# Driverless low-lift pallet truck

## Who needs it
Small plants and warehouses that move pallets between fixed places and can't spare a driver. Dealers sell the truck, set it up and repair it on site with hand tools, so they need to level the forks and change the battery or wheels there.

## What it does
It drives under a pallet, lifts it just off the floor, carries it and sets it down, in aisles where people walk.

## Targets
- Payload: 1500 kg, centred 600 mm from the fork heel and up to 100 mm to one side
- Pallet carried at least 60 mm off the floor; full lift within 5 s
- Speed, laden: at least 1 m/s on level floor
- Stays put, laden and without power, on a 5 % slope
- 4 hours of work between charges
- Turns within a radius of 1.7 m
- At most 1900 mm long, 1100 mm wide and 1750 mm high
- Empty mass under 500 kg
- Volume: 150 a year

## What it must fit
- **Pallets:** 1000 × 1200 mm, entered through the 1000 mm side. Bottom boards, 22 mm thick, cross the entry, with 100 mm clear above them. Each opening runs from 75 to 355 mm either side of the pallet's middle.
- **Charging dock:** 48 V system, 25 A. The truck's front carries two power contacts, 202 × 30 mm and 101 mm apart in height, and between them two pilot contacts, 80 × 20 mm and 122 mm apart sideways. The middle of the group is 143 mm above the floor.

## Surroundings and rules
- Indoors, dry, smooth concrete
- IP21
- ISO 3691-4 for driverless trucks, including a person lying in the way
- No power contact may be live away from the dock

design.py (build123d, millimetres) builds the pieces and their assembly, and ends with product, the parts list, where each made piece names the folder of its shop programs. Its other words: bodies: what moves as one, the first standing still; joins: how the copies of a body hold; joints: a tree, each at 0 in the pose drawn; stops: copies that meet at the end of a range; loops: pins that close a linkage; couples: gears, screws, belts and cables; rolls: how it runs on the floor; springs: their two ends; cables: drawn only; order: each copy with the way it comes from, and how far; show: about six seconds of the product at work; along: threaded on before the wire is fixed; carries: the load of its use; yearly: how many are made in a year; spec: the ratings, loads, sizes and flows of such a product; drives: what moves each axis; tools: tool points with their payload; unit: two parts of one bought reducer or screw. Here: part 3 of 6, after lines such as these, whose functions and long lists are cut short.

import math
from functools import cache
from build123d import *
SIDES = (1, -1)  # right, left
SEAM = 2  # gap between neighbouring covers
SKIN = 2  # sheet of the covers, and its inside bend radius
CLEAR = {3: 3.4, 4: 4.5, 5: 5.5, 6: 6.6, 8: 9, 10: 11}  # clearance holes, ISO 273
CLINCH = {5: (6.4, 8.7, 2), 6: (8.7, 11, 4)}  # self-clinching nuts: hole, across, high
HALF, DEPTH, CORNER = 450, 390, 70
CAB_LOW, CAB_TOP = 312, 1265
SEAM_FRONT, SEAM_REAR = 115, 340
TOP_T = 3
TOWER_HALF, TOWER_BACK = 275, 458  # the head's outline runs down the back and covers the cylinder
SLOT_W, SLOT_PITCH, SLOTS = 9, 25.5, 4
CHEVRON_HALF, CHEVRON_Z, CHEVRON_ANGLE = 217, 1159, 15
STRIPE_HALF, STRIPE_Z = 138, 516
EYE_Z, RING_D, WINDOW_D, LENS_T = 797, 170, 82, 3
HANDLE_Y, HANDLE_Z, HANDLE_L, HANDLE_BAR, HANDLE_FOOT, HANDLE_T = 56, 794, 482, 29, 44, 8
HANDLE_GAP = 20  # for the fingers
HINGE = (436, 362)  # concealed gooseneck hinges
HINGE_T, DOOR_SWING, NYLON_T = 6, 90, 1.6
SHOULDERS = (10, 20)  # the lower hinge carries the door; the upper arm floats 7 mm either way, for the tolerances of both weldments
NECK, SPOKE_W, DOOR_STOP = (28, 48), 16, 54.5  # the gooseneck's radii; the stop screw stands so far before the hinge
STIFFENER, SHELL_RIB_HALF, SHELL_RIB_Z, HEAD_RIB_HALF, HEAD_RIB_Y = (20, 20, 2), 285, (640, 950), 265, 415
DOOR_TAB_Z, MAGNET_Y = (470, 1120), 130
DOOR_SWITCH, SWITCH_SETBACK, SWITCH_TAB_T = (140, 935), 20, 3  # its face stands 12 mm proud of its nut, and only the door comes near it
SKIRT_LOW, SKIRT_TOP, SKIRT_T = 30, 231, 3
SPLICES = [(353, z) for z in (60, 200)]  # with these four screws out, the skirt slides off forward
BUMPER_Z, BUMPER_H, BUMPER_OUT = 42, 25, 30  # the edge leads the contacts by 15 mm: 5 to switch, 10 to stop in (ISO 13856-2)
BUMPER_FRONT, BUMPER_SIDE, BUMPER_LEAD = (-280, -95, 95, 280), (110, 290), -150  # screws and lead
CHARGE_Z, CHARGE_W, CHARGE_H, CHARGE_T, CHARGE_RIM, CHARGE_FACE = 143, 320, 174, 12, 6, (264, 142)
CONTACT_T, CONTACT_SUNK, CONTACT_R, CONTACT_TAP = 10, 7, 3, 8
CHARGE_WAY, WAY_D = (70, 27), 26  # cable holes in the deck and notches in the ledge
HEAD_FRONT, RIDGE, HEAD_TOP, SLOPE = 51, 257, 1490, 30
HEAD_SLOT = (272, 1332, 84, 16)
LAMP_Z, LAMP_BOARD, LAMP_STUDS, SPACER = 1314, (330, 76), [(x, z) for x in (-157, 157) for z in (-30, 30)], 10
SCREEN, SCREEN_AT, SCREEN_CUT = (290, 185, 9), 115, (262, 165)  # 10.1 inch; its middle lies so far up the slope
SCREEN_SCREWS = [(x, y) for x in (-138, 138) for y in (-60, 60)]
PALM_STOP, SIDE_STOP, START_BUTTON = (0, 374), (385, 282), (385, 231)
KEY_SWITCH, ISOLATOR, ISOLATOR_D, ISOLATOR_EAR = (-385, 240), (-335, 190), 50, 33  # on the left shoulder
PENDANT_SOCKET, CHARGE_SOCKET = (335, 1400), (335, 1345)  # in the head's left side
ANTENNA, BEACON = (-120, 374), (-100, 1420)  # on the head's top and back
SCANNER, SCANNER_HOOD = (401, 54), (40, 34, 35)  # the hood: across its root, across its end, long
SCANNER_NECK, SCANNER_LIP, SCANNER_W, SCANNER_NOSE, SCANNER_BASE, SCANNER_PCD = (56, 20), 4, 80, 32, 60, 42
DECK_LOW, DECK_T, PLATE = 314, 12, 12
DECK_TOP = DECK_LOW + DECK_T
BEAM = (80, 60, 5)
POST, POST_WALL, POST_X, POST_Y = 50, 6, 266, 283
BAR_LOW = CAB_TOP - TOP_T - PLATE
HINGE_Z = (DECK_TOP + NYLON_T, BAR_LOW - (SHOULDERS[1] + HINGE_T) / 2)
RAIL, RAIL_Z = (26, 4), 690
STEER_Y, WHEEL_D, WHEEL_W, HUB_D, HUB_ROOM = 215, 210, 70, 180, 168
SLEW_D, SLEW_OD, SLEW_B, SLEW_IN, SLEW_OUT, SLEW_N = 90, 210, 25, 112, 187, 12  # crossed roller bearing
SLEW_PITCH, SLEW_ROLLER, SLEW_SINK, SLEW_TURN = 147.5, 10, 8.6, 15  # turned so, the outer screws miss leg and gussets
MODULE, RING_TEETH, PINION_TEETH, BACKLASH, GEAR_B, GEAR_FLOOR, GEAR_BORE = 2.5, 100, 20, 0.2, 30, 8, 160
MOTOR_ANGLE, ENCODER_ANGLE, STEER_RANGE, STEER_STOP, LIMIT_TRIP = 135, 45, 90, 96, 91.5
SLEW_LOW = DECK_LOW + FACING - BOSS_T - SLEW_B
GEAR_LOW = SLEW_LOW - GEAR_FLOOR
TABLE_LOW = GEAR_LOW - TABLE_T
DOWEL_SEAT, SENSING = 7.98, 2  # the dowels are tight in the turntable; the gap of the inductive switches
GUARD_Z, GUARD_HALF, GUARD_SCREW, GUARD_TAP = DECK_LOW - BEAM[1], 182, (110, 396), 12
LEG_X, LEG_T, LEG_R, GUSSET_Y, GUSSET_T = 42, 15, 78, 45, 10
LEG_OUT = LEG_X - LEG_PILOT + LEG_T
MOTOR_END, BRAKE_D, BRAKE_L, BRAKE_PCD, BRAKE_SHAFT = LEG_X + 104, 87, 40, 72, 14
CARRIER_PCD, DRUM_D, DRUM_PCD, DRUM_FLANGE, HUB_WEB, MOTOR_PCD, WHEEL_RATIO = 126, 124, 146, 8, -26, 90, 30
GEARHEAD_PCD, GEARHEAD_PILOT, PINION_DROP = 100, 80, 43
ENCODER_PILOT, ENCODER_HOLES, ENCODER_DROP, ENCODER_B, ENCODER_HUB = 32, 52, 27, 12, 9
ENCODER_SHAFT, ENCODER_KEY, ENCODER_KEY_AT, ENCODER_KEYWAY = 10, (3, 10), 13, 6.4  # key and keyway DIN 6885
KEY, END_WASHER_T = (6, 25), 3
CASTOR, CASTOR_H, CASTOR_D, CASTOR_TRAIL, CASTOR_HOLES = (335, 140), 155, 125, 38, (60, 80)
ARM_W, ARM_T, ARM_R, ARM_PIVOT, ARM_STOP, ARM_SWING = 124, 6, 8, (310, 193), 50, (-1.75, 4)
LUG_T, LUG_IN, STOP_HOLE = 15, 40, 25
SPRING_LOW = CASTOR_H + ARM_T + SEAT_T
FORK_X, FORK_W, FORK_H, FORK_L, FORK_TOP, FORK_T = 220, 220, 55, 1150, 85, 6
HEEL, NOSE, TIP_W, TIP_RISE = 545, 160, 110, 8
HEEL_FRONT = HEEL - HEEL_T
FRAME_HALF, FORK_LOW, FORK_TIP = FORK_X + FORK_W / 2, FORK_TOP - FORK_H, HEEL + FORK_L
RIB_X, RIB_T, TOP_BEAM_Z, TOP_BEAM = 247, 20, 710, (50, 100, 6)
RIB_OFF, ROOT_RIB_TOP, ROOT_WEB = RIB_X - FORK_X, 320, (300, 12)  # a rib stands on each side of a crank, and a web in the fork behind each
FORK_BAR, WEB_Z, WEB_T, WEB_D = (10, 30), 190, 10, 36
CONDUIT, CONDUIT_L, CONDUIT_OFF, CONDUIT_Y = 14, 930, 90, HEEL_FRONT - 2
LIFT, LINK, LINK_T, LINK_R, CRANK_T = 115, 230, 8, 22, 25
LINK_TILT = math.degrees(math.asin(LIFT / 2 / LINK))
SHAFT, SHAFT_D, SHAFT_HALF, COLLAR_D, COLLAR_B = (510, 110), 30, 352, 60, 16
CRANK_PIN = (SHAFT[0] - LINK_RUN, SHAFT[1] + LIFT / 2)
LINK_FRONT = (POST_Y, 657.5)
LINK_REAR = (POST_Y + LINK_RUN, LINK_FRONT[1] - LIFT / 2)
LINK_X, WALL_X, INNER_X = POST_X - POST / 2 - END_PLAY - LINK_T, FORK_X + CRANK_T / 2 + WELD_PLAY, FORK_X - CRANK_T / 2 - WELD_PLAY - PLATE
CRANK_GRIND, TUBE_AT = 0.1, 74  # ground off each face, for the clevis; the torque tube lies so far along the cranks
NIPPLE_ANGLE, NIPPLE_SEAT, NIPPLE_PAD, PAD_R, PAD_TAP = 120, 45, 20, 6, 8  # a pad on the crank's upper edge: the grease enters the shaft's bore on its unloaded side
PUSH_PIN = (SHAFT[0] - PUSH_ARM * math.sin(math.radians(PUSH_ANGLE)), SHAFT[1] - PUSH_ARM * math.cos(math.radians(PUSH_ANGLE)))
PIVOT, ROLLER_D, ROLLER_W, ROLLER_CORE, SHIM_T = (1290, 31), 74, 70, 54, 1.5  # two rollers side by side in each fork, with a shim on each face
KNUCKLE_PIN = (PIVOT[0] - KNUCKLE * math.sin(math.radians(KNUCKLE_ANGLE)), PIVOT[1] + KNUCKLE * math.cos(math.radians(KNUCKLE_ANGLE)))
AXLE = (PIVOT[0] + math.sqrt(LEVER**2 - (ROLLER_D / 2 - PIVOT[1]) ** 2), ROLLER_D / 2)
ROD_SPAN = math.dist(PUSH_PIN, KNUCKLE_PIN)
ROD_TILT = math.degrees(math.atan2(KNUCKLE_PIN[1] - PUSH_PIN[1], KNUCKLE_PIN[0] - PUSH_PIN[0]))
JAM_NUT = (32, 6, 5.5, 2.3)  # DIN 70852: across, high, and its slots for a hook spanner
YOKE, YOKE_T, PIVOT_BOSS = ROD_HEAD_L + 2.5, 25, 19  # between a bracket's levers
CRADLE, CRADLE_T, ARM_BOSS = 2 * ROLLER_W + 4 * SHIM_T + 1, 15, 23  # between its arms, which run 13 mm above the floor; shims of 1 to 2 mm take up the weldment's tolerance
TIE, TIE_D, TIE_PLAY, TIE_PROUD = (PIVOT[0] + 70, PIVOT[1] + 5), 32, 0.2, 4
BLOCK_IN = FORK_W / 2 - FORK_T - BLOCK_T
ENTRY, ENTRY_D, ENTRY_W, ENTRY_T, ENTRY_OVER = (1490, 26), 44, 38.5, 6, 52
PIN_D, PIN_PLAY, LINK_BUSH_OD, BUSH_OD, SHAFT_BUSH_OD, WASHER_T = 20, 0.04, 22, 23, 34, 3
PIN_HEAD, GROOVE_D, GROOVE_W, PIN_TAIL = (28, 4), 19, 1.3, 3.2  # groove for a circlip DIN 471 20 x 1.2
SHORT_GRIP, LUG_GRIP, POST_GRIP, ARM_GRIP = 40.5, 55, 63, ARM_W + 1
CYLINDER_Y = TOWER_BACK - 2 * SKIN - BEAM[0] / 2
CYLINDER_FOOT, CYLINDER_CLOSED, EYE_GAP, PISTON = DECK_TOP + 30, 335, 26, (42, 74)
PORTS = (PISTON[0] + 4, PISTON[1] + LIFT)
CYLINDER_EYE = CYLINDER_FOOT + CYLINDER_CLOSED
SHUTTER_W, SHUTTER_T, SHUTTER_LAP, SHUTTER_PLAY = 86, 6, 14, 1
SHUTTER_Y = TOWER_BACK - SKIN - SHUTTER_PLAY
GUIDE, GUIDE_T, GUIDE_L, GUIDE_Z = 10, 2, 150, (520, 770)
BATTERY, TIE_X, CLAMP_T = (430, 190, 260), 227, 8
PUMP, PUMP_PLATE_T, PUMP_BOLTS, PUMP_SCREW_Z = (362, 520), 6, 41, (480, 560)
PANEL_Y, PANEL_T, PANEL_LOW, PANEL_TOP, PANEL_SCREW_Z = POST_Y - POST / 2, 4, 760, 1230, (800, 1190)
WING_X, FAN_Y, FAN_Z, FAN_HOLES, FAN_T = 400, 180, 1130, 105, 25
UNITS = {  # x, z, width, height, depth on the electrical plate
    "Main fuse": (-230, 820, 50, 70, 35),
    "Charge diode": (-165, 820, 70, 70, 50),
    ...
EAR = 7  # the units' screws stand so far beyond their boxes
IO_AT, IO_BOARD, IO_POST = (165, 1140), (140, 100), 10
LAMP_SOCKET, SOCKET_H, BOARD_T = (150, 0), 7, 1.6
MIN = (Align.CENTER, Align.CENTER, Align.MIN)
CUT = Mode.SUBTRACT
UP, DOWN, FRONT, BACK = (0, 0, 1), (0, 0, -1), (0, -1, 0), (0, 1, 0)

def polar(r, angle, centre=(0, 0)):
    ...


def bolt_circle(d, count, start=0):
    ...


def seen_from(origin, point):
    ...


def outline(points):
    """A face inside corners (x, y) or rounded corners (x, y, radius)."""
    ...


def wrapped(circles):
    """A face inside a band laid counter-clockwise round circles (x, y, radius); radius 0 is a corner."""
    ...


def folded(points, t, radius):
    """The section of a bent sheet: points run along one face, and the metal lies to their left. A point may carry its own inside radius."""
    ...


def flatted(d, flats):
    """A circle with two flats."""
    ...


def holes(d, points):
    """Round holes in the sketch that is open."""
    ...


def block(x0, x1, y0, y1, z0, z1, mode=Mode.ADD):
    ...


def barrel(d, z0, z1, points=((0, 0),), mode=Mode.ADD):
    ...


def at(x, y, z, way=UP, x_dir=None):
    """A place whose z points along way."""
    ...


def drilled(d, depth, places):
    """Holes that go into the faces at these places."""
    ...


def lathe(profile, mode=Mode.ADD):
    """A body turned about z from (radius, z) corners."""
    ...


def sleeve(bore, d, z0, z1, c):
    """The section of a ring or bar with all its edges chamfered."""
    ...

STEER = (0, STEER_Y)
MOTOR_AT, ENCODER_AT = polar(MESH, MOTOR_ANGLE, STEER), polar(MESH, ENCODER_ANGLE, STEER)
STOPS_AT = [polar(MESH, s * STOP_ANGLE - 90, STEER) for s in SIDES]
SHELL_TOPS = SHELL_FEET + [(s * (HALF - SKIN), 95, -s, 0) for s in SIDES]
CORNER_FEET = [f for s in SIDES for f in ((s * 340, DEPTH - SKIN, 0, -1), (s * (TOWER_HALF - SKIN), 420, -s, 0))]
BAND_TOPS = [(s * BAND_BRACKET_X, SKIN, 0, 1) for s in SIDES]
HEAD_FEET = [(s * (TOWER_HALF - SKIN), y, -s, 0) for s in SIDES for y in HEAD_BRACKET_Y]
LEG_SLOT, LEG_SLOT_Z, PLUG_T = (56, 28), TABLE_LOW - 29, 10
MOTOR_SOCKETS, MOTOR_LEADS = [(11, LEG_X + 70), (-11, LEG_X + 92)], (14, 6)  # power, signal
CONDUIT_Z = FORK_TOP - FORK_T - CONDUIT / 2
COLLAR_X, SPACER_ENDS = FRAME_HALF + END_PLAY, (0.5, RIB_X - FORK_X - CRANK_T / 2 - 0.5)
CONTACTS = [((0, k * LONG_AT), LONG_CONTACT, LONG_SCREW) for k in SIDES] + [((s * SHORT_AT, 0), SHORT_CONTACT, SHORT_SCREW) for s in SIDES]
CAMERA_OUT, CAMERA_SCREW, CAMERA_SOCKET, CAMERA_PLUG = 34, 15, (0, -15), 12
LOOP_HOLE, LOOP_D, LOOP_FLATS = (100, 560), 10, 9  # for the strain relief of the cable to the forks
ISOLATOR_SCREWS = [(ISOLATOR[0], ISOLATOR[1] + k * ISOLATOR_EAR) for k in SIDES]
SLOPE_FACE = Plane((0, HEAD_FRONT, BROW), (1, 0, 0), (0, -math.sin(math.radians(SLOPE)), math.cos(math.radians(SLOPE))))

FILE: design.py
def make_drive_motor():
    """80 mm frame: flange, stator and end shield with the encoder, and a power and a signal socket."""
    with BuildPart() as motor:
        for z0, z1, side in ((0, 10, 80), (10, 86, 78), (86, MOTOR_END - LEG_X, 80)):
            with BuildSketch(Plane.XY.offset(LEG_X + z0)):
                RectangleRounded(side, side, 6)
            extrude(amount=z1 - z0)
        barrel(69.97, LEG_X - 3, LEG_X)
        with BuildSketch(Plane.XY.offset(LEG_X + 10)):  # room for the screws and their key
            with GridLocations(80, 80, 2, 2):
                RectangleRounded(29, 29, 6)
        extrude(amount=130, mode=CUT)
        barrel(CLEAR[6], LEG_X, LEG_X + 10, bolt_circle(MOTOR_PCD, 4, 45), CUT)
        for y, z in MOTOR_SOCKETS:
            block(y - 9, y + 9, 35, 52, z - 11, z + 11)
        lathe([(0, LEG_X - 3), (10.05, LEG_X - 3), (10.05, LEG_X + 16), (23, LEG_X + 16), (23, LEG_X + 82), (10.05, LEG_X + 82), (10.05, LEG_X + 92), (18, LEG_X + 92), (18, LEG_X + 96), (10.05, LEG_X + 96), (10.05, MOTOR_END), (0, MOTOR_END)], CUT)
        barrel(4, MOTOR_END - 12, MOTOR_END, BRAKE_SCREWS, CUT)
    return motor.part


BRAKE_SCREWS, BRAKE_FLAT = bolt_circle(BRAKE_PCD, 3), BRAKE_SHAFT / 2 - 1.5


def make_drive_brake():
    """Friction plate, armature and magnet with its springs, drawn as one; its origin is the motor's end."""
    y = MOTOR_SOCKETS[0][0]
    with BuildPart() as brake:
        lathe(sleeve(26, BRAKE_D, 0, BRAKE_L, 1))
        barrel(61, 4, 11, mode=CUT)
        with Locations(*[(*p, BRAKE_L) for p in BRAKE_SCREWS]):
            CounterBoreHole(CLEAR[4] / 2, 4, 13)
        block(y - 7, y + 7, 38, 52, 16, 32)  # terminal box
    return brake.part


def make_brake_disc():
    with BuildPart() as disc:
        lathe([(0, 1), (12, 1), (12, 4.2), (30, 4.2), (30, 10.8), (12, 10.8), (12, 19), (0, 19)])
        with BuildSketch():
            add(flatted(BRAKE_SHAFT, 2 * BRAKE_FLAT))
        extrude(amount=BRAKE_L, mode=CUT)
    return disc.part


def key_seat(radius, z, key=KEY, deep=3.5):
    """A seat for a key in the shaft that is being built."""
    w, h = key[0] / 2, key[1] / 2
    extrude(Plane((radius - deep, 0, z), UP, (1, 0, 0)) * outline([(-h, -w, w), (h, -w, w), (h, w, w), (-h, w, w)]), amount=key[0], dir=(1, 0, 0), mode=CUT)


def make_drive_rotor():
    """Shaft, magnet rotor and encoder disc; the rear end has two flats for the brake's disc."""
    with BuildPart() as rotor:
        lathe([(0, 7), (9, 7), (9.495, 7.5), (9.495, LEG_X - 5), (10, LEG_X - 5), (10, LEG_X + 17), (22.5, LEG_X + 17), (22.5, LEG_X + 81), (10, LEG_X + 81), (10, LEG_X + 93), (17, LEG_X + 93), (17, LEG_X + 95), (10, LEG_X + 95), (10, MOTOR_END + 1), (0, MOTOR_END + 1)])
        with BuildSketch(Plane.XY.offset(MOTOR_END + 1)):
            add(flatted(BRAKE_SHAFT - 0.02, 2 * BRAKE_FLAT - 0.02))
        extrude(amount=20)
        key_seat(9.5, 22)
    return rotor.part


def make_key(w, length):
    with BuildPart() as key:
        with BuildSketch():
            SlotOverall(length, w)
        extrude(amount=w)
        chamfer(key.edges().filter_by(Plane.XY), w / 20)
    return key.part


def make_steering_motor():
    """Square flange, planetary head and 60 mm servo motor."""
    with BuildPart() as motor:
        for z0, z1, side in ((0, 10, 90), (92, 112, 62), (112, 190, 60), (190, 212, 56)):
            with BuildSketch(Plane.XY.offset(z0)):
                RectangleRounded(side, side, 6)
            extrude(amount=z1 - z0)
        barrel(GEARHEAD_PILOT, -3, 92)
        barrel(CLEAR[6], 0, 10, bolt_circle(GEARHEAD_PCD, 4, 45), CUT)
        for z in (165, 200):
            block(26, 44, -9, 9, z - 9, z + 9)
        lathe([(0, -3), (12.55, -3), (12.55, 24), (30, 24), (30, 36), (0, 36)], CUT)
    return motor.part


def make_steering_shaft():
    end = 1 - PINION_DROP
    with BuildPart() as shaft:
        lathe([(0, end), (9.5, end), (9.995, end + 0.5), (9.995, GEAR_B - PINION_DROP), (12.5, GEAR_B - PINION_DROP), (12.5, 24.2), (29.5, 24.2), (29.5, 35.8), (0, 35.8)])
        barrel(6, end, end + 16, mode=CUT)
        key_seat(10, GEAR_B / 2 - PINION_DROP)
    return shaft.part


def make_steering_encoder():
    with BuildPart() as encoder:
        with BuildSketch():
            RectangleRounded(64, 64, 5)
            with GridLocations(ENCODER_HOLES, ENCODER_HOLES, 2, 2):
                Circle(CLEAR[5] / 2, mode=CUT)
        extrude(amount=6)
        barrel(ENCODER_PILOT, -3, 0)
        lathe(sleeve(0, 58, 5, 50, 1))
        barrel(14, 50, 60)
        lathe([(0, -3), (7.53, -3), (7.53, 20), (20, 20), (20, 23), (0, 23)], CUT)
    return encoder.part


def make_encoder_shaft():
    r, end, shoulder = ENCODER_SHAFT / 2 - 0.01, 1 - ENCODER_DROP, ENCODER_B + ENCODER_HUB - ENCODER_DROP
    with BuildPart() as shaft:
        lathe([(0, end), (r - 0.4, end), (r, end + 0.4), (r, shoulder), (7.49, shoulder), (7.49, 20.2), (19, 20.2), (19, 22.8), (0, 22.8)])
        barrel(4, end, end + 8, mode=CUT)
        key_seat(ENCODER_SHAFT / 2, -ENCODER_KEY_AT, ENCODER_KEY, 1.8)
    return shaft.part


def make_castor_plate():
    """The castor's three parts have their origin on top of the plate; the wheel trails toward -x."""
    with BuildPart() as plate:
        with BuildSketch(Plane.XY.offset(-3)):
            RectangleRounded(100, 85, 7.5)
            with GridLocations(*CASTOR_HOLES[::-1], 2, 2):
                Circle(4.5, mode=CUT)
        extrude(amount=3)
        lathe([(0, -3), (23, -3), (29.4, -8), (6, -8), (6, -17.2), (9, -17.2), (6, -20.2), (0, -20.2)])  # upper race and king pin
        barrel(16, -3, 0, mode=CUT)
    return plate.part


CASTOR_AXLE = at(-CASTOR_TRAIL, 0, CASTOR_D / 2 - CASTOR_H, FRONT)


def make_castor_fork():
    with BuildPart() as fork:
        with BuildSketch(Plane.YZ):
            add(folded([(25, -120), (25, -14), (-25, -14), (-25, -120)], 3, 4.5))
        extrude(amount=70, both=True)
        with BuildSketch(Plane.XZ):
            add(wrapped([(-CASTOR_TRAIL, CASTOR_AXLE.position.Z, 13), (32, -25, 0), (32, -14, 0), (-32, -14, 0)]))
        extrude(amount=30, both=True, mode=Mode.INTERSECT)
        lathe([(0, -14), (32, -14), (29.4, -8.5), (0, -8.5)])  # lower race
        barrel(12.2, -20, 0, mode=CUT)
        with Locations(CASTOR_AXLE):
            Cylinder(5, 66)
        for s in SIDES:
            with BuildSketch(Plane(CASTOR_AXLE).offset(s * 25)):
                RegularPolygon(8, 6, major_radius=False)
            extrude(amount=s * 6.5)
    return fork.part


def make_castor_wheel():
    half = [(5.1, 21.8), (11, 21.8), (11, 7.4), (41.25, 7.4), (41.25, 17.4), (47.5, 17.4), (47.5, 18.5), (CASTOR_D / 2, 18.5, 5.9)]
    with BuildPart() as wheel:
        section = Plane(CASTOR_AXLE * Rot(90, 0, 0)) * outline(half + [(p[0], -p[1], *p[2:]) for p in reversed(half)])
        revolve(section, Axis(CASTOR_AXLE.position, FRONT))
    return wheel.part


def cylinder_eye(z, way):
    with Locations(at(0, 0, z, (1, 0, 0))):
        Cylinder(20, EYE_GAP - 1)
    block(0.5 - EYE_GAP / 2, EYE_GAP / 2 - 0.5, -16, 16, z, z + way * 24)
    drilled(PIN_D + 0.2, EYE_GAP, [at(EYE_GAP / 2, 0, z, (1, 0, 0))])


def make_cylinder_barrel():
    """Its origin is the foot's pin; the ports, G 1/4, face the front. The piston ends the lift at the base and at the stop tube."""
    with BuildPart() as tube:
        lathe(sleeve(0, 50, 24, 289, 2))
        with Locations(*[at(0, 0, z, FRONT) for z in PORTS]):
            Cylinder(10.6, 35, align=MIN)
        drilled(13.2, 12, [at(0, -35, z, FRONT) for z in PORTS])
        drilled(5, 20, [at(0, -35, z - 2, FRONT) for z in PORTS])
        lathe([(0, PISTON[0]), (20, PISTON[0]), (20, PISTON[1] + LIFT), (12.55, PISTON[1] + LIFT), (12.55, 289), (0, 289)], CUT)
        cylinder_eye(0, 1)
    return tube.part


def make_cylinder_rod():
    with BuildPart() as rod:
        lathe([(0, PISTON[0]), (19.95, PISTON[0]), (19.95, PISTON[1]), (12.5, PISTON[1]), (12.5, CYLINDER_CLOSED - 22), (0, CYLINDER_CLOSED - 22)])
        cylinder_eye(CYLINDER_CLOSED, -1)
    return rod.part


PUMP_PORT = (-50, -16, 14)


def make_power_pack():
    """Manifold with its valves, motor above and tank below; its origin is the middle of the mounting face, which faces +y."""
    with BuildPart() as pack:
        block(-50, 50, -100, 0, -30, 30)
        for d, z0, z1 in ((84, 30, 42), (88, 42, 180), (80, 180, 205), (96, -42, -30), (92, -160, -42)):
            barrel(d, z0, z1, [(0, -50)])
        barrel(64, 205, 220, [(0, -50)])  # cap over the motor's terminals
        with Locations(at(20, -100, 0, FRONT)):
            Cylinder(18, 50, align=MIN)  # lowering valve's coil
        with Locations(at(-25, -100, 0, FRONT)):
            Cylinder(11, 28, align=MIN)  # relief valve
        with Locations(at(40, -50, -60, (1, 0, 0))):
            Cylinder(12, 24, align=MIN)  # filler cap
        drilled(10, 18, [at(s * PUMP_BOLTS, 0, 0, BACK) for s in SIDES])
        drilled(13.2, 12, [at(PUMP_PORT[0], PUMP_PORT[1], PUMP_PORT[2], (-1, 0, 0))])
    return pack.part


ADAPTER_HEX, ADAPTER_NOSE, FITTING_L = 8, 11, 48


def make_hose_adapter():
    """G 1/4 at both ends, with a 60 degree cone for the hose (ISO 8434-6); its origin is the port's face."""
    with BuildPart() as adapter:
        with BuildSketch():
            RegularPolygon(9.5, 6, major_radius=False)
        extrude(amount=ADAPTER_HEX)
        barrel(13.2, -10, ADAPTER_HEX + ADAPTER_NOSE)
        barrel(5, -10, ADAPTER_HEX + ADAPTER_NOSE, mode=CUT)
    return adapter.part


def make_hose_fitting():
    """Its swivel nut turns while the hose stands still; the two are drawn as one, with the adapter's origin"""
    nose = ADAPTER_HEX + ADAPTER_NOSE
    with BuildPart() as fitting:
        with BuildSketch(Plane.XY.offset(ADAPTER_HEX + 2)):
            RegularPolygon(9.5, 6, major_radius=False)
        extrude(amount=15)
        barrel(10, nose, FITTING_L)
        barrel(17, FITTING_L - 20, FITTING_L)  # crimped ferrule
        barrel(13.2, 0, nose, mode=CUT)
        barrel(5, 0, FITTING_L, mode=CUT)
    return fitting.part


def make_breather():
    with BuildPart() as breather:
        with BuildSketch():
            RegularPolygon(8.5, 6, major_radius=False)
        extrude(amount=6)
        lathe([(0, -9), (6.6, -9), (6.6, 6), (5, 14), (0, 14)])
    return breather.part


BATTERY_PLUG, BATTERY_PLUG_H = (-188, 65), 22
BATTERY_POLES = [(BATTERY_PLUG[0] + s * 10, BATTERY_PLUG[1]) for s in (-1, 1)]  # plus, minus


def make_battery():
    w, d, h = BATTERY
    with BuildPart() as battery:
        with BuildSketch():
            RectangleRounded(w, d, 8)
        extrude(amount=h)
        chamfer(battery.faces().sort_by(Axis.Z)[-1].edges(), 3)
        with BuildSketch(Plane.XY.offset(h)):  # shrouded power socket, with its plug in
            with Locations(BATTERY_PLUG):
                RectangleRounded(42, 22, 3)
        extrude(amount=BATTERY_PLUG_H)
        with BuildSketch(Plane.XY.offset(h)):  # two handles, folded flat
            with Locations(*[(s * 130, -56) for s in SIDES]):
                RectangleRounded(120, 56, 14)
                RectangleRounded(100, 36, 4, mode=CUT)
        extrude(amount=8)
        barrel(14, h, h + 12, [(-150, 65)])  # CAN socket
    return battery.part


def housing(w, h, d):
    """A box on a base with two screw ears, in the part that is being built."""
    with BuildSketch() as base:
        RectangleRounded(w, h + 4 * EAR, 4)
        holes(CLEAR[4], [(0, k * (h / 2 + EAR)) for k in SIDES])
    extrude(base.sketch, amount=3)
    extrude(outline([(w / 2, -h / 2, 3), (w / 2, h / 2, 3), (-w / 2, h / 2, 3), (-w / 2, -h / 2, 3)]), amount=d, dir=UP)


def ribs(w, h, d):
    """Cooling grooves across the middle of a box's lid."""
    with Locations((0, 0, d)):
        with GridLocations(10, 0, int(w / 10) - 1, 1):
            Box(4, h - 64, 12, mode=CUT)


def plugs(w, h, d):
    """A row of keyed plugs along the lid's upper and lower edge."""
    for k in SIDES:
        block(8 - w / 2, w / 2 - 8, k * (h / 2 - 6), k * (h / 2 - 22), d, d + PLUG)


def studs(d):
    """Two studs under a clip-on cover; their leads come out of it."""
    block(-STUD_X - 9, STUD_X + 9, -STUD_Y - 10, -STUD_Y + 10, d, d + PLUG)


PLUG, STUD_X, STUD_Y = 10, 14, 20


ISOLATOR_DROP = 52


def make_isolator():
    """Its origin is under its flange; the studs lie under a cover at its foot."""
    with BuildPart() as unit:
        with BuildSketch():
            RectangleRounded(ISOLATOR_D + 8, 2 * ISOLATOR_EAR + 14, 8)
            holes(CLEAR[4], [seen_from(ISOLATOR, p) for p in ISOLATOR_SCREWS])
        extrude(amount=3)
        lathe(sleeve(0, ISOLATOR_D, -ISOLATOR_DROP, 8, 2))
        block(-22, 22, -5, 5, 8, 26)
    return unit.part


def make_charge_diode():
    w, h, d = UNITS["Charge diode"][2:]
    with BuildPart() as unit:
        housing(w, h, d)
        studs(d)
        with Locations((0, h / 4, d)):
            with GridLocations(10, 0, 6, 1):
                Box(4, h / 2, d, mode=CUT)  # cooling grooves
    return unit.part


def make_main_fuse():
    w, h, d = UNITS["Main fuse"][2:]
    with BuildPart() as unit:
        housing(w, h, d)
        studs(d)
    return unit.part


def make_contactor():
    w, h, d = UNITS["Main contactor"][2:]
    with BuildPart() as unit:
        housing(w, h, d)
        studs(d)
        block(-12, 12, h / 2 - 22, h / 2 - 6, d, d + PLUG)  # coil plug
    return unit.part


def make_finned_unit(name):
    with BuildPart() as unit:
        housing(*UNITS[name][2:])
        ribs(*UNITS[name][2:])
        plugs(*UNITS[name][2:])
    return unit.part


def make_plain_unit(name):
    with BuildPart() as unit:
        housing(*UNITS[name][2:])
        plugs(*UNITS[name][2:])
    return unit.part


def make_junction_box():
    with BuildPart() as unit:
        housing(70, 60, 24)
        with Locations(*[at(s * 35, y, 13, (s, 0, 0)) for s in SIDES for y in (-15, 15)]):
            Cylinder(6, 10, align=MIN)
    return unit.part


def make_fan():
    with BuildPart() as fan:
        with BuildSketch():
            RectangleRounded(120, 120, 6)
            Circle(57, mode=CUT)
            Circle(21)
            with PolarLocations(38, 7):
                Rectangle(42, 16, rotation=15)
            with GridLocations(FAN_HOLES, FAN_HOLES, 2, 2):
                Circle(CLEAR[4] / 2, mode=CUT)
        extrude(amount=FAN_T)
    return fan.part


def make_scanner():
    """Upside down; its origin is the root of its hood."""
    (root, end, hood), (neck, low), corner = SCANNER_HOOD, SCANNER_NECK, 8
    back, half = SCANNER_W - SCANNER_NOSE - corner, SCANNER_W / 2 - corner
    with BuildPart() as scanner:
        with BuildSketch(Plane.XY.offset(low)):
            add(wrapped([(0, 0, SCANNER_NOSE), (back, -half, corner), (back, half, corner)]))
        extrude(amount=SCANNER_BASE - low)
        lathe([(0, low), (neck / 2, low), (neck / 2, SCANNER_LIP), (root / 2, SCANNER_LIP), (root / 2, 0), (end / 2, -hood, 1.5), (0, -hood)])
        barrel(5, SCANNER_BASE - 10, SCANNER_BASE, bolt_circle(SCANNER_PCD, 4), CUT)
    return scanner.part


def make_camera():
    with BuildPart() as camera:
        with BuildSketch():
            RectangleRounded(56, 50, 5)
        extrude(amount=-26)
        barrel(18, -30, -26, [(-11, 0)])  # lens
        block(6, 20, -8, 8, -28, -26)  # emitter
        barrel(14, 0, CAMERA_PLUG, [CAMERA_SOCKET])  # M12 Ethernet socket
        barrel(4, -8, 0, [(s * CAMERA_SCREW, 0) for s in SIDES], CUT)
    return camera.part


def make_screen():
    with BuildPart() as screen:
        with BuildSketch():
            RectangleRounded(*SCREEN[:2], 4)
        extrude(amount=SCREEN[2])
        block(1 - SCREEN_CUT[0] / 2, SCREEN_CUT[0] / 2 - 1, 1 - SCREEN_CUT[1] / 2, SCREEN_CUT[1] / 2 - 1, -30, 0)
        block(-GLASS[0] / 2 - 1.2, GLASS[0] / 2 + 1.2, -GLASS[1] / 2 - 1.2, GLASS[1] / 2 + 1.2, SCREEN[2] - 1.5, SCREEN[2], CUT)
        barrel(4, 0, 7, SCREEN_SCREWS, CUT)
    return screen.part


GLASS = (SCREEN[0] - 18, SCREEN[1] - 18)


def make_screen_glass():
    with BuildPart() as glass:
        block(-GLASS[0] / 2, GLASS[0] / 2, -GLASS[1] / 2, GLASS[1] / 2, SCREEN[2] - 1.5, SCREEN[2])
    return glass.part


def operator(collar, high):
    """A panel switch's collar, barrel and contact block, in the part that is being built."""
    lathe([(0, -44), (9, -44), (9, -36), (10.5, -36), (10.5, -14), (11, -14), (11, 0), (collar / 2, 0), (collar / 2, high - 1), (collar / 2 - 1, high), (7.1, high), (7.1, -10), (0, -10)])


def make_palm_stop_body():
    with BuildPart() as body:
        operator(62, 30)
    return body.part


def make_palm_stop_head():
    with BuildPart() as head:
        lathe([(0, -5), (7, -5), (7, 35), (30, 35), (30, 44), (38, 46, 1), (38, 51, 3), (22, 59, 30), (0, 59)])
    return head.part


def make_side_stop_body():
    with BuildPart() as body:
        operator(45, 24)
    return body.part


def make_side_stop_head():
    with BuildPart() as head:
        lathe([(0, -5), (7, -5), (7, 29), (19, 29), (20, 42, 4), (0, 43)])
    return head.part


def make_start_body():
    with BuildPart() as body:
        operator(28, 14)
    return body.part


def make_start_head():
    with BuildPart() as head:
        lathe([(0, -5), (7, -5), (7, 19), (14, 19), (16.5, 29, 3), (0, 30)])
    return head.part


def make_key_switch():
    with BuildPart() as switch:
        operator(29, 14)
        barrel(14.2, -10, 16)
        block(-1, 1, -10, 10, 16, 34)
    return switch.part


def make_panel_socket():
    with BuildPart() as socket:
        operator(32, 10)
        barrel(14.2, -10, 12)
    return socket.part


def make_antenna():
    with BuildPart() as antenna:
        lathe([(0, -14), (11, -14), (11, 0), (25, 0), (24, 12, 6), (0, 14)])
    return antenna.part


def make_beacon():
    with BuildPart() as beacon:
        operator(50, 10)
        lathe([(0, -10), (7.1, -10), (7.1, 10), (22, 10), (21, 36, 14), (0, 38)])
    return beacon.part


def make_ring_nut():
    with BuildPart() as nut:
        with BuildSketch():
            RegularPolygon(14, 8, major_radius=False)
            holes(22, [(0, 0)])
        extrude(amount=6)
    return nut.part


def make_safety_edge():
    """Rubber switching edge on a rail, formed to the skirt."""
    back, h, r = SEAM_REAR - SEAM / 2, BUMPER_H / 2, CORNER
    section = outline([(0, -h), (BUMPER_OUT, -h, 11), (BUMPER_OUT, h, 11), (0, h)])
    with BuildPart() as edge:
        extrude(Plane((0, 0, BUMPER_Z), FRONT, (-1, 0, 0)) * section, amount=HALF - r, both=True)
        for s in SIDES:
            end = Plane((s * HALF, r, BUMPER_Z), (s, 0, 0), (0, -s, 0)) * section
            extrude(end, amount=back - r, dir=BACK)
            revolve(end, Axis((s * (HALF - r), r, 0), (0, 0, -s)), 90)
        drilled(5, 10, BUMPER_SCREWS)
    return edge.part


BUMPER_SCREWS = [at(x, 0, BUMPER_Z, BACK) for x in BUMPER_FRONT] + [at(s * HALF, y, BUMPER_Z, (-s, 0, 0)) for s in SIDES for y in BUMPER_SIDE]


def make_barrel_sensor():
    """M12 x 1; its origin is the sensing face."""
    with BuildPart() as sensor:
        lathe([(0, 0), (5.5, 0), (6, 0.5), (6, 54), (4, 54), (4, 60), (0, 60)])
    return sensor.part


# ---------------------------------------------------------------- standard parts

CAP = {3: (5.5, 2.5), 4: (7, 3), 5: (8.5, 4), 6: (10, 5), 8: (13, 6), 10: (16, 8)}  # ISO 4762: head, key
DOME = {4: (7.6, 2.2, 2.5), 5: (9.5, 2.75, 3), 6: (10.5, 3.3, 4)}  # ISO 7380: head, its height, key
NUT = {4: (7, 3.2), 8: (13, 6.8), 12: (18, 6)}  # across flats, high; M12 thin, ISO 4035
INSERT = {4: (6.6, 5), 8: (12.2, 9.2)}  # ISO 10511: the nylon ring's collar, high over all


def hexagon(flats, z):
    return Plane.XY.offset(z) * outline([polar(flats / math.sqrt(3), k * 60) for k in range(6)])


@cache
def make_cap_screw(d, length):
    with BuildPart() as screw:
        lathe([(0, -length), (0.42 * d, -length), (d / 2, 0.08 * d - length), (d / 2, 0), (CAP[d][0] / 2, 0), (CAP[d][0] / 2, 0.9 * d), (CAP[d][0] / 2 - 0.1 * d, d), (0, d)])
        extrude(hexagon(CAP[d][1], d), amount=0.55 * d, dir=DOWN, mode=CUT)
    return screw.part


@cache
def make_button_screw(d, length):
    head, high, key = DOME[d]
    with BuildPart() as screw:
        lathe([(0, -length), (0.42 * d, -length), (d / 2, 0.08 * d - length), (d / 2, 0), (head / 2, 0), (head / 2, 0.2 * high), (0.38 * head, 0.7 * high), (0.24 * head, high), (0, high)])
        extrude(hexagon(key, high), amount=0.6 * high, dir=DOWN, mode=CUT)
    return screw.part


def make_shoulder_screw(length):
    """ISO 7379; its origin is the shoulder's end."""
    top = length + 5.5
    with BuildPart() as screw:
        lathe([(0, -11), (2.4, -11), (3, -10.4), (3, -2.6), (2.29, -2.6), (2.29, 0), (3.76, 0), (4, 0.24), (4, length - 2), (3.76, length - 2), (3.76, length), (6.5, length), (6.5, top - 0.5), (6, top), (0, top)])
        extrude(hexagon(4, top), amount=3.3, dir=DOWN, mode=CUT)
    return screw.part


def make_jam_nut():
    d, high, slot, deep = JAM_NUT
    with BuildPart() as nut:
        lathe([(10, 0), (d / 2 - 0.5, 0), (d / 2, 0.5), (d / 2, high - 0.5), (d / 2 - 0.5, high), (10, high)])
        with PolarLocations(d / 2, 4, 45):
            Box(2 * deep, slot, high, align=MIN, mode=CUT)
    return nut.part


def make_grease_nipple():
    """DIN 71412 A, M6; its origin is under its hexagon."""
    with BuildPart() as nipple:
        lathe([(1.25, -5.5), (2.4, -5.5), (3, -4.9), (3, 3), (2.45, 4.4), (2.45, 5.8), (3.25, 6.8), (3.25, 7.9), (1.6, 10.5), (0, 10.5), (0, 3), (1.25, 3)])
        extrude(hexagon(7, 0), amount=3, dir=UP)
        barrel(2.5, 0, 3, mode=CUT)
    return nipple.part

def make_shaft_bush():
    """Its grease hole points to +x. It is drawn as fitted, without the lining's pockets"""
    with BuildPart() as bush:
        barrel(SHAFT_BUSH_OD, 0, CRANK_T)
        barrel(SHAFT_D, 0, CRANK_T, mode=CUT)
        drilled(4, SHAFT_BUSH_OD / 2, [at(SHAFT_BUSH_OD / 2, 0, CRANK_T / 2, (1, 0, 0))])
    return bush.part


@cache
def make_nut(d):
    with BuildPart() as nut:
        extrude(hexagon(NUT[d][0], 0), amount=NUT[d][1], dir=UP)
        barrel(d, 0, NUT[d][1], mode=CUT)
    return nut.part


@cache
def make_lock_nut(d):
    (flats, low), (collar, high) = NUT[d], INSERT[d]
    with BuildPart() as nut:
        extrude(hexagon(flats, 0), amount=low, dir=UP)
        lathe([(0, low), (collar / 2, low), (0.425 * collar, high), (0, high)])
        barrel(d, 0, high, mode=CUT)
    return nut.part


@cache
def make_spacer(bore, d, length):
    with BuildPart() as spacer:
        lathe(sleeve(bore, d, 0, length, 0.2))
    return spacer.part


@cache
def make_ring(bore, d, length):
    """Washers, shims and bushes. A wrapped bush is drawn as fitted; it is sold about 0.1 larger"""
    with BuildPart() as ring:
        barrel(d, 0, length)
        barrel(bore, 0, length, mode=CUT)
    return ring.part


@cache
def make_round(d, z0, z1):
    """Dowels, magnets and threaded rods."""
    with BuildPart() as pin:
        lathe(sleeve(0, d, z0, z1, 0.2))
    return pin.part


def make_bearing_outer_ring():
    with BuildPart() as ring:
        lathe(sleeve(28.7, 47, 0, 14, 0.3))
    return ring.part


def make_circlip():
    with BuildPart() as clip:
        with BuildSketch():
            with Locations((0, 0.5)):
                Circle(11.6)
            add(outline([(-5.8, -6), (-5.8, -12.2, 1), (5.8, -12.2, 1), (5.8, -6)]))
            Circle(GROOVE_D / 2, mode=CUT)
            Rectangle(3.6, 15, align=(Align.CENTER, Align.MAX), mode=CUT)
            holes(2, [(s * 3.8, -10.6) for s in SIDES])
        extrude(amount=1.2)
    return clip.part


@cache
def make_spring_pin(d, length):
    with BuildPart() as pin:
        lathe([(0.3 * d, -length), (0.42 * d, -length), (d / 2, 1 - length), (d / 2, -1), (0.42 * d, 0), (0.3 * d, 0)])
        block(-0.3, 0.3, -d, 0, -length, 0, CUT)
    return pin.part


@cache
def make_weld_stud(d, length):
    with BuildPart() as stud:
        lathe([(0, 0), (d / 2 + 0.75, 0), (d / 2 + 0.75, 0.75), (d / 2 + 0.5, 1), (0.44 * d, 1), (0.44 * d, 2), (d / 2, 2), (d / 2, length - 0.4), (d / 2 - 0.4, length), (0, length)])
    return stud.part


def make_tube_plug():
    """Its ribs grip the inside of a stiffener; its origin is the tube's end."""
    w, _, wall = STIFFENER
    with BuildPart() as plug:
        for inset, z, high in [(0, 0, 3), (wall + 1.2, -11, 11), *[(wall, -2.4 * k, 0.9) for k in range(1, 5)]]:
            with BuildSketch(Plane.XY.offset(z)):
                RectangleRounded(w - 2 * inset, w - 2 * inset, max(2 * wall - inset, 0.5))
            extrude(amount=high)
        fillet(plug.faces().sort_by(Axis.Z)[-1].edges(), 1.2)
        block(wall + 2.4 - w / 2, w / 2 - wall - 2.4, wall + 2.4 - w / 2, w / 2 - wall - 2.4, -11, 0, CUT)
    return plug.part


def make_strain_relief():
    """Snaps into a hole with two flats, and grips a 5 mm cable."""
    r = LOOP_D / 2
    with BuildPart() as bush:
        lathe([(0, -8.4), (r - 0.9, -8.4), (r + 0.5, -SKIN - 0.1), (r - 0.1, -SKIN - 0.1), (r - 0.1, 0), (0, 0)])
        Box(2 * LOOP_D, LOOP_FLATS - 0.2, 20, mode=Mode.INTERSECT)
        extrude(flatted(13, LOOP_FLATS + 2.4), amount=5.6)
        fillet(bush.faces().sort_by(Axis.Z)[-1].edges(), 0.8)
        barrel(5, -8.4, 5.6, mode=CUT)
        for y, z in ((0.5, -8.4), (-0.5, -2.9), (0.5, 2.2)):  # the ridges between bend the cable
            barrel(5, z, z + 3.4, [(0, y)], CUT)
        block(-LOOP_D, LOOP_D, -0.15, 0.15, -8.4, 0, CUT)
        block(-LOOP_D, 0, -0.15, 0.15, 0, 5.6, CUT)
    return bush.part


@cache
def make_clinch_nut(d):
    hole, across, high = CLINCH[d]
    with BuildPart() as nut:
        lathe([(d / 2, -0.9), (hole / 2, -0.9), (hole / 2, 0), (across / 2, 0), (across / 2, high), (d / 2, high)])
    return nut.part


def make_board_post():
    with BuildPart() as post:
        with BuildSketch():
            RegularPolygon(2.75, 6, major_radius=False, rotation=30)
        extrude(amount=IO_POST)
        lathe([(0, -6), (1.2, -6), (1.5, -5.7), (1.5, -0.75), (1.18, -0.75), (1.18, 0), (0, 0)])
        barrel(3, IO_POST - 6, IO_POST, mode=CUT)
    return post.part


# ---------------------------------------------------------------- where the copies stand; right before left


def side(x, y=0, z=0, tilt=0):
    """For what is drawn in the truck's y and z and grows toward +x."""
    return at(x, y, z, (1, 0, 0), (0, *polar(1, tilt)))


def face(x, y, z):
    """For what is drawn in the truck's x and z and grows toward the front."""
    return at(x, y, z, FRONT)


def pair(x, t, middle=0):
    """Where two plates of thickness t begin that stand x to either side of a middle."""
    return middle + x, middle - x - t


def four(middle, x, t):
    return [v for s in SIDES for v in pair(x, t, s * middle)]


def angles(feet, z, way):
    return [at(x, y, z, way, (i, j, 0)) for x, y, i, j in feet]


def upright(points, z, way=UP):
    return [at(x, y, z, way) for x, y in points]


HOME = [Location()]
WHEEL = side(0, STEER_Y, WHEEL_D / 2)
TABLE = at(0, STEER_Y, TABLE_LOW)
GEARHEAD = Location((*MOTOR_AT, DECK_TOP), MOTOR_ANGLE + 180)
ENCODER = Location((*ENCODER_AT, DECK_TOP), ENCODER_ANGLE + 180)
CASTORS = [at(s * CASTOR[0], CASTOR[1], CASTOR_H) for s in SIDES]
SWIVELS = [p * Rot(0, 0, -90) for p in CASTORS]
SEATS = [p for s in SIDES for p in (at(s * CASTOR[0], CASTOR[1], CASTOR_H + ARM_T), at(s * CASTOR[0], CASTOR[1], DECK_LOW, DOWN))]
RODS = [at(s * FORK_X, *PUSH_PIN, (0, *polar(1, ROD_TILT)), (s, 0, 0)) for s in SIDES]  # x points outward
CLEVIS_PINS = [p * at(0, 0, 0, (1, 0, 0)) for p in RODS]
ROLLER_X = [s * (FORK_X + k * (ROLLER_W / 2 + SHIM_T)) for s in SIDES for k in SIDES]  # the outer before the inner
ROLLERS = [side(x, *AXLE) for x in ROLLER_X]
ROLLER_ENDS = [at(x, *AXLE, (k, 0, 0)) for x in ROLLER_X for k in SIDES]
CRANK_X, UPPER_X = pair(FORK_X - CRANK_T / 2, CRANK_T), pair(LINK_X, LINK_T)
GREASE_WAY = (0, *polar(1, NIPPLE_ANGLE))
GUIDE_X, GUIDE_Y = SHUTTER_W / 2 + SHUTTER_PLAY + GUIDE_T, TOWER_BACK - SKIN - GUIDE
MID_Z = (CAB_LOW + CAB_TOP) / 2
UNDER_TOP = CAB_TOP - TOP_T
SCREEN_PLACE = SLOPE_FACE.location * Pos(0, SCREEN_AT)
LAMP_Y = HEAD_FRONT + SKIN + LENS_T + SPACER + BOARD_T
UNIT_Y = PANEL_Y - PANEL_T
PACK = at(PUMP[0], PANEL_Y - PUMP_PLATE_T, PUMP[1])
SENSOR_X, SWITCH_X, LIMIT_Z = POST_X - 12, LINK_X + LINK_T + SENSING, GEAR_LOW + SENSING
FAN_X = WING_X - PANEL_T - FAN_T
NUT_BRACKETS = {"band": angles(BAND_TOPS, DECK_LOW, DOWN), "shell": angles(SHELL_TOPS, UNDER_TOP, DOWN), "corner": angles(CORNER_FEET, UNDER_TOP, DOWN), "head": angles(HEAD_FEET, CAB_TOP, UP)}
HOSE_PORTS = [face(0, CYLINDER_Y - 35, CYLINDER_FOOT + PORTS[0]), PACK * at(*PUMP_PORT, (-1, 0, 0))]
DOOR_SWITCH_X, SWITCH_TAB_X = HALF - SKIN - SENSING, HALF - SKIN - SWITCH_SETBACK
CRANK_PINS = [at(s * INNER_X, *CRANK_PIN, (-s, 0, 0)) for s in SIDES]
CYLINDER_PINS = [side(EYE_GAP / 2 + PLATE, CYLINDER_Y, z) for z in (CYLINDER_FOOT, CYLINDER_EYE)]
ENTRY_GAP = ENTRY_OVER - 2 * ENTRY_T
RIB_PINS = [at(s * (RIB_X + RIB_T), *LINK_REAR, (s, 0, 0)) for s in SIDES]
POST_PINS = [at(s * (POST_X + POST / 2), *LINK_FRONT, (s, 0, 0)) for s in SIDES]
ARM_PINS = [at(s * (CASTOR[0] + ARM_W / 2), ARM_PIVOT[0] + y, ARM_PIVOT[1], (s, 0, 0)) for s in SIDES for y in (0, ARM_STOP)]
PINS = {  # job: piece, grip, places, whether a washer lies under the circlip
    "crank": ("Lug pin", LUG_GRIP, CRANK_PINS, False),
    "foot": ("Lug pin", LUG_GRIP, CYLINDER_PINS[:1], False),
    "eye": ("Lug pin", LUG_GRIP, CYLINDER_PINS[1:], False),
    "rib": ("Short pin", SHORT_GRIP, RIB_PINS, True),
    "post": ("Post pin", POST_GRIP, POST_PINS, True),
    "arm": ("Castor pin", ARM_GRIP, ARM_PINS, False),
}

PLACES = {
    "Deck": [at(0, 0, DECK_LOW)],
    "Side wall": [side(x, *CRANK_PIN) for x in pair(WALL_X, PLATE)],
    "Bumper bar": [at(0, 0, BUMPER_Z - PLATE / 2)],
    "Crank lug": [side(x, *CRANK_PIN) for x in pair(INNER_X, PLATE)],
    "Castor lug": [side(x, *ARM_PIVOT) for x in four(CASTOR[0], LUG_IN, LUG_T)],
    "Cylinder lug": [side(x, CYLINDER_Y, CYLINDER_FOOT) for x in pair(EYE_GAP / 2, PLATE)],
    "Rear beam": [side(0, CYLINDER_Y, DECK_LOW - BEAM[1] / 2)],
    "Post": [at(s * POST_X, POST_Y, DECK_TOP) for s in SIDES],
    "Top bar": [at(0, POST_Y, BAR_LOW)],
    "Sensor plate": [side(SENSOR_X, POST_Y + POST / 2, LINK_FRONT[1])],
    "Cable rail": [face(0, PANEL_Y, RAIL_Z)],
    "Bearing boss": [at(*STEER, SLEW_LOW + SLEW_B)],
    "Slew inner ring": [at(*STEER, SLEW_LOW)],
    "Slew outer ring": [Location((*STEER, SLEW_LOW), SLEW_TURN)],
    "Ring gear": [at(*STEER, GEAR_LOW)],
    "Steering motor": [at(*MOTOR_AT, DECK_TOP)],
    "Steering shaft": [GEARHEAD],
    "Pinion": [GEARHEAD * Pos(0, 0, -PINION_DROP)],
    "Pinion washer": [GEARHEAD * Pos(0, 0, -PINION_DROP - END_WASHER_T)],
    "Steering encoder": [at(*ENCODER_AT, DECK_TOP)],
    "Encoder shaft": [ENCODER],
    "Encoder key": [ENCODER * at(ENCODER_SHAFT / 2 - 1.8, 0, -ENCODER_KEY_AT, (1, 0, 0), UP)],
    "Encoder pinion": [ENCODER * Pos(0, 0, -ENCODER_DROP)],
    "Encoder washer": [ENCODER * Pos(0, 0, -ENCODER_DROP - END_WASHER_T)],
    "Stop post": upright(STOPS_AT, DECK_LOW),
    "Gear guard": [at(*STEER, GUARD_Z)],
    "Turntable": [TABLE],
    "Drive leg": [WHEEL * Pos(0, 0, LEG_OUT - LEG_T)],
    "Cable plug": [side(LEG_OUT - (LEG_T + PLUG_T) / 2, STEER_Y, LEG_SLOT_Z)],
    "Bore plug": [TABLE * Pos(0, 0, 4)],
    "Lead plug": [at(s * CHARGE_WAY[0], CHARGE_WAY[1], DECK_LOW + (DECK_T - PLUG_T) / 2) for s in SIDES],
    "Gusset": [face(LEG_OUT, y + GUSSET_T, TABLE_LOW) for y in pair(GUSSET_Y, GUSSET_T, STEER_Y)],
    "Gearbox carrier": [WHEEL],
    "Gearbox drum": [WHEEL],
    "Gearbox sun": [WHEEL],
    "Drive motor": [WHEEL],
    "Drive rotor": [WHEEL],
    "Drive brake": [WHEEL * Pos(0, 0, MOTOR_END)],
    "Brake disc": [WHEEL * Pos(0, 0, MOTOR_END)],
    "Key": [WHEEL * at(6, 0, 22, (1, 0, 0), UP), GEARHEAD * at(6.5, 0, GEAR_B / 2 - PINION_DROP, (1, 0, 0), UP)],
    "Wheel hub": [WHEEL],
    "Drive tyre": [WHEEL],
    "Castor arm": CASTORS,
    "Castor plate": SWIVELS,
    "Castor fork": SWIVELS,
    "Castor wheel": SWIVELS,
    "Spring seat": SEATS,
    "Castor spring": [at(s * CASTOR[0], CASTOR[1], SPRING_LOW) for s in SIDES],
    "Heel plate": [face(0, HEEL, 0)],
    "Fork": [at(s * FORK_X, HEEL, 0) for s in SIDES],
    "Fork bar": [at(s * FORK_X + k * (FORK_W / 2 - FORK_T - FORK_BAR[0] / 2), HEEL, FORK_LOW + FORK_BAR[1] / 2, BACK) for s in SIDES for k in SIDES],
    "Root web": [side(x, HEEL) for x in four(FORK_X, RIB_OFF + (RIB_T - ROOT_WEB[1]) / 2, ROOT_WEB[1])],
    "Nose cap": [at(s * FORK_X, FORK_TIP - NOSE, FORK_TOP - FORK_T) for s in SIDES],
    "Nose band": [at(s * FORK_X, FORK_TIP - NOSE, 0) for s in SIDES],
    "Pivot block": [at(s * FORK_X + k * BLOCK_IN, *PIVOT, (k, 0, 0), (0, k, 0)) for s in SIDES for k in SIDES],
    "Entry bracket": [side(x, *ENTRY) for x in four(FORK_X, ENTRY_OVER / 2 - ENTRY_T, ENTRY_T)],
    "Conduit": [at(s * (FORK_X - CONDUIT_OFF), CONDUIT_Y, CONDUIT_Z, BACK) for s in SIDES],
    "Cheek": [side(x, *SHAFT) for x in pair(FRAME_HALF - PLATE, PLATE)],
    "Rib": [side(x, *SHAFT) for x in pair(RIB_X, RIB_T)],
    "Root rib": [side(x, *SHAFT) for x in pair(FORK_X - RIB_OFF - RIB_T, RIB_T)],
    "Heel web": [at(s * (RIB_X + RIB_T + FRAME_HALF - PLATE) / 2, HEEL_FRONT - WEB_D / 2, WEB_Z) for s in SIDES],
    "Top beam": [side(0, HEEL_FRONT - TOP_BEAM[0] / 2, TOP_BEAM_Z)],
    "Lift lug": [side(x, CYLINDER_Y, CYLINDER_EYE) for x in pair(EYE_GAP / 2, PLATE)],
    "Crank": [side(x, *SHAFT) for x in CRANK_X],
    "Torque tube": [side(0, *polar(TUBE_AT, 180 - LINK_TILT, SHAFT))],
    "Cross shaft": [side(0, *SHAFT)],
    "Collar": [side(s * (COLLAR_X + COLLAR_B / 2), *SHAFT) for s in SIDES],
    "Crank spacer": [at(s * (FORK_X + CRANK_T / 2), *SHAFT, (s, 0, 0)) for s in SIDES],
    "Upper link": [side(x, *LINK_FRONT, -LINK_TILT) for x in UPPER_X],
    "Push rod": RODS,
    "Clevis": RODS,
    "Clevis pin": CLEVIS_PINS,
    "Rod socket": [p * Pos(0, 0, ROD_SPAN) for p in RODS],
    "Rod head": [side(s * FORK_X, *KNUCKLE_PIN) for s in SIDES],
    "Knuckle pin": [side(s * FORK_X, *KNUCKLE_PIN) for s in SIDES],
    "Bracket lever": [side(x, *PIVOT) for x in four(FORK_X, YOKE / 2, YOKE_T)],
    "Roller arm": [side(x, *AXLE) for x in four(FORK_X, CRADLE / 2, CRADLE_T)],
    "Arm tie": [side(s * FORK_X, *TIE) for s in SIDES],
    "Pivot pin": [at(s * FORK_X, *PIVOT, (k, 0, 0), UP) for s in SIDES for k in SIDES],
    "Roller axle": [side(s * FORK_X, *AXLE) for s in SIDES],
    "Roller hub": ROLLERS,
    "Roller tyre": ROLLERS,
    "Bearing inner ring": [p * Pos(0, 0, ROLLER_W / 2 - 14) for p in ROLLER_ENDS],
    "Bearing outer ring": [p * Pos(0, 0, ROLLER_W / 2 - 14) for p in ROLLER_ENDS],
    "Shim": [p * Pos(0, 0, ROLLER_W / 2) for p in ROLLER_ENDS],
    "Entry roller": [side(s * FORK_X, *ENTRY) for s in SIDES],
    "Cylinder barrel": [at(0, CYLINDER_Y, CYLINDER_FOOT)],
    "Cylinder rod": [at(0, CYLINDER_Y, CYLINDER_FOOT)],
    "Power pack": [PACK],
    "Pump plate": [face(PUMP[0], PANEL_Y, PUMP[1])],
    "Hose adapter": HOSE_PORTS,
    "Hose fitting": HOSE_PORTS,
    "Breather": [face(0, CYLINDER_Y - 35, CYLINDER_FOOT + PORTS[1])],
    "Skirt": HOME,
    "Ledge": [at(0, 0, SKIRT_TOP - SKIRT_T)],
    "Splice tab": [side(x, *p) for x in pair(HALF - 2 * SKIRT_T, SKIRT_T) for p in SPLICES],
    "Right rear skirt": HOME,
    "Left rear skirt": HOME,
    "Band": HOME,
    "Safety edge": HOME,
    "Charge block": [face(0, 0, CHARGE_Z)],
    "Long contact": [face(x, CONTACT_SUNK - CHARGE_T, CHARGE_Z + z) for (x, z), *_ in CONTACTS[:2]],
    "Short contact": [face(x, CONTACT_SUNK - CHARGE_T, CHARGE_Z + z) for (x, z), *_ in CONTACTS[2:]],
    "Front shell": HOME,
    "Shell rib": [side(0, SKIN + STIFFENER[0] / 2, z) for z in SHELL_RIB_Z],
    "Chevron lens": [face(0, SKIN + LENS_T, CHEVRON_Z)],
    "Stripe lens": [face(0, SKIN + LENS_T, STRIPE_Z - (SLOTS - 1) * SLOT_PITCH / 2)],
    "Eye ring": [face(0, 0, EYE_Z)],
    "Eye window": [face(0, 0, EYE_Z)],
    "Camera bracket": [at(0, SKIN, EYE_Z, BACK)],
    "Camera": [at(0, SKIN + CAMERA_OUT, EYE_Z, BACK)],
    "Door": [side(x) for x in pair(HALF - SKIN, SKIN)],
    "Handle": [side(x, HANDLE_Y, HANDLE_Z) for x in pair(HALF + HANDLE_GAP, HANDLE_T)],
    "Hinge arm": [at(*HINGE, z) for z in HINGE_Z] + [at(-HINGE[0], HINGE[1], z + HINGE_T, DOWN, (-1, 0, 0)) for z in HINGE_Z],
    "Door bar": [at(s * (HALF - SKIN - STIFFENER[0] / 2), HINGE[1] - sum(NECK) / 2, HINGE_Z[0] + HINGE_T) for s in SIDES],
    "Hinge washer": [at(s * HINGE[0], HINGE[1], z) for s in SIDES for z in (DECK_TOP, DECK_TOP + SHOULDERS[0] - NYLON_T)],
    "Door tab": [side(x, MAGNET_Y, z) for x in pair(HALF - SKIN - 3, 3) for z in DOOR_TAB_Z],
    "Switch tab": [at(s * (HALF - SKIN), *DOOR_SWITCH, (-s, 0, 0)) for s in SIDES],
    "Magnet": [side(x, MAGNET_Y, z) for x in pair(HALF - SKIN - 3, 3) for z in DOOR_TAB_Z],
    "Corner panel": [at(0, 0, MID_Z), at(0, 0, MID_Z, DOWN, (-1, 0, 0))],
    "Rear cover": [face(0, TOWER_BACK, 0)],
    "Lower cover": [face(0, TOWER_BACK, 0)],
    "Shutter": [face(0, SHUTTER_Y, 0)],
    "Strain relief": [at(LOOP_HOLE[0], TOWER_BACK, LOOP_HOLE[1], BACK)],
    "Top plate": [at(0, 0, UNDER_TOP)],
    "Head wall": HOME,
    "Head top": HOME,
    "Head rib": [side(0, HEAD_RIB_Y, HEAD_TOP - SKIN - STIFFENER[1] / 2)],
    "Side window": [side(x, *HEAD_SLOT[:2]) for x in pair(TOWER_HALF - SKIN - LENS_T, LENS_T)],
    "Head cover": HOME,
    "Blue lens": [face(0, HEAD_FRONT + SKIN + LENS_T, LAMP_Z)],
    "Lamp board": [face(0, LAMP_Y, LAMP_Z)],
    "Screen": [SCREEN_PLACE],
    "Screen glass": [SCREEN_PLACE],
    "Palm stop body": [at(*PALM_STOP, HEAD_TOP)],
    "Palm stop head": [at(*PALM_STOP, HEAD_TOP)],
    "Side stop body": [at(*SIDE_STOP, CAB_TOP)],
    "Side stop head": [at(*SIDE_STOP, CAB_TOP)],
    "Start body": [at(*START_BUTTON, CAB_TOP)],
    "Start head": [at(*START_BUTTON, CAB_TOP)],
    "Key switch": [at(*KEY_SWITCH, CAB_TOP)],
    "Isolator": [at(*ISOLATOR, CAB_TOP)],
    "Pendant socket": [at(-TOWER_HALF, *PENDANT_SOCKET, (-1, 0, 0))],
    "Charge socket": [at(-TOWER_HALF, *CHARGE_SOCKET, (-1, 0, 0))],
    "Antenna": [at(*ANTENNA, HEAD_TOP)],
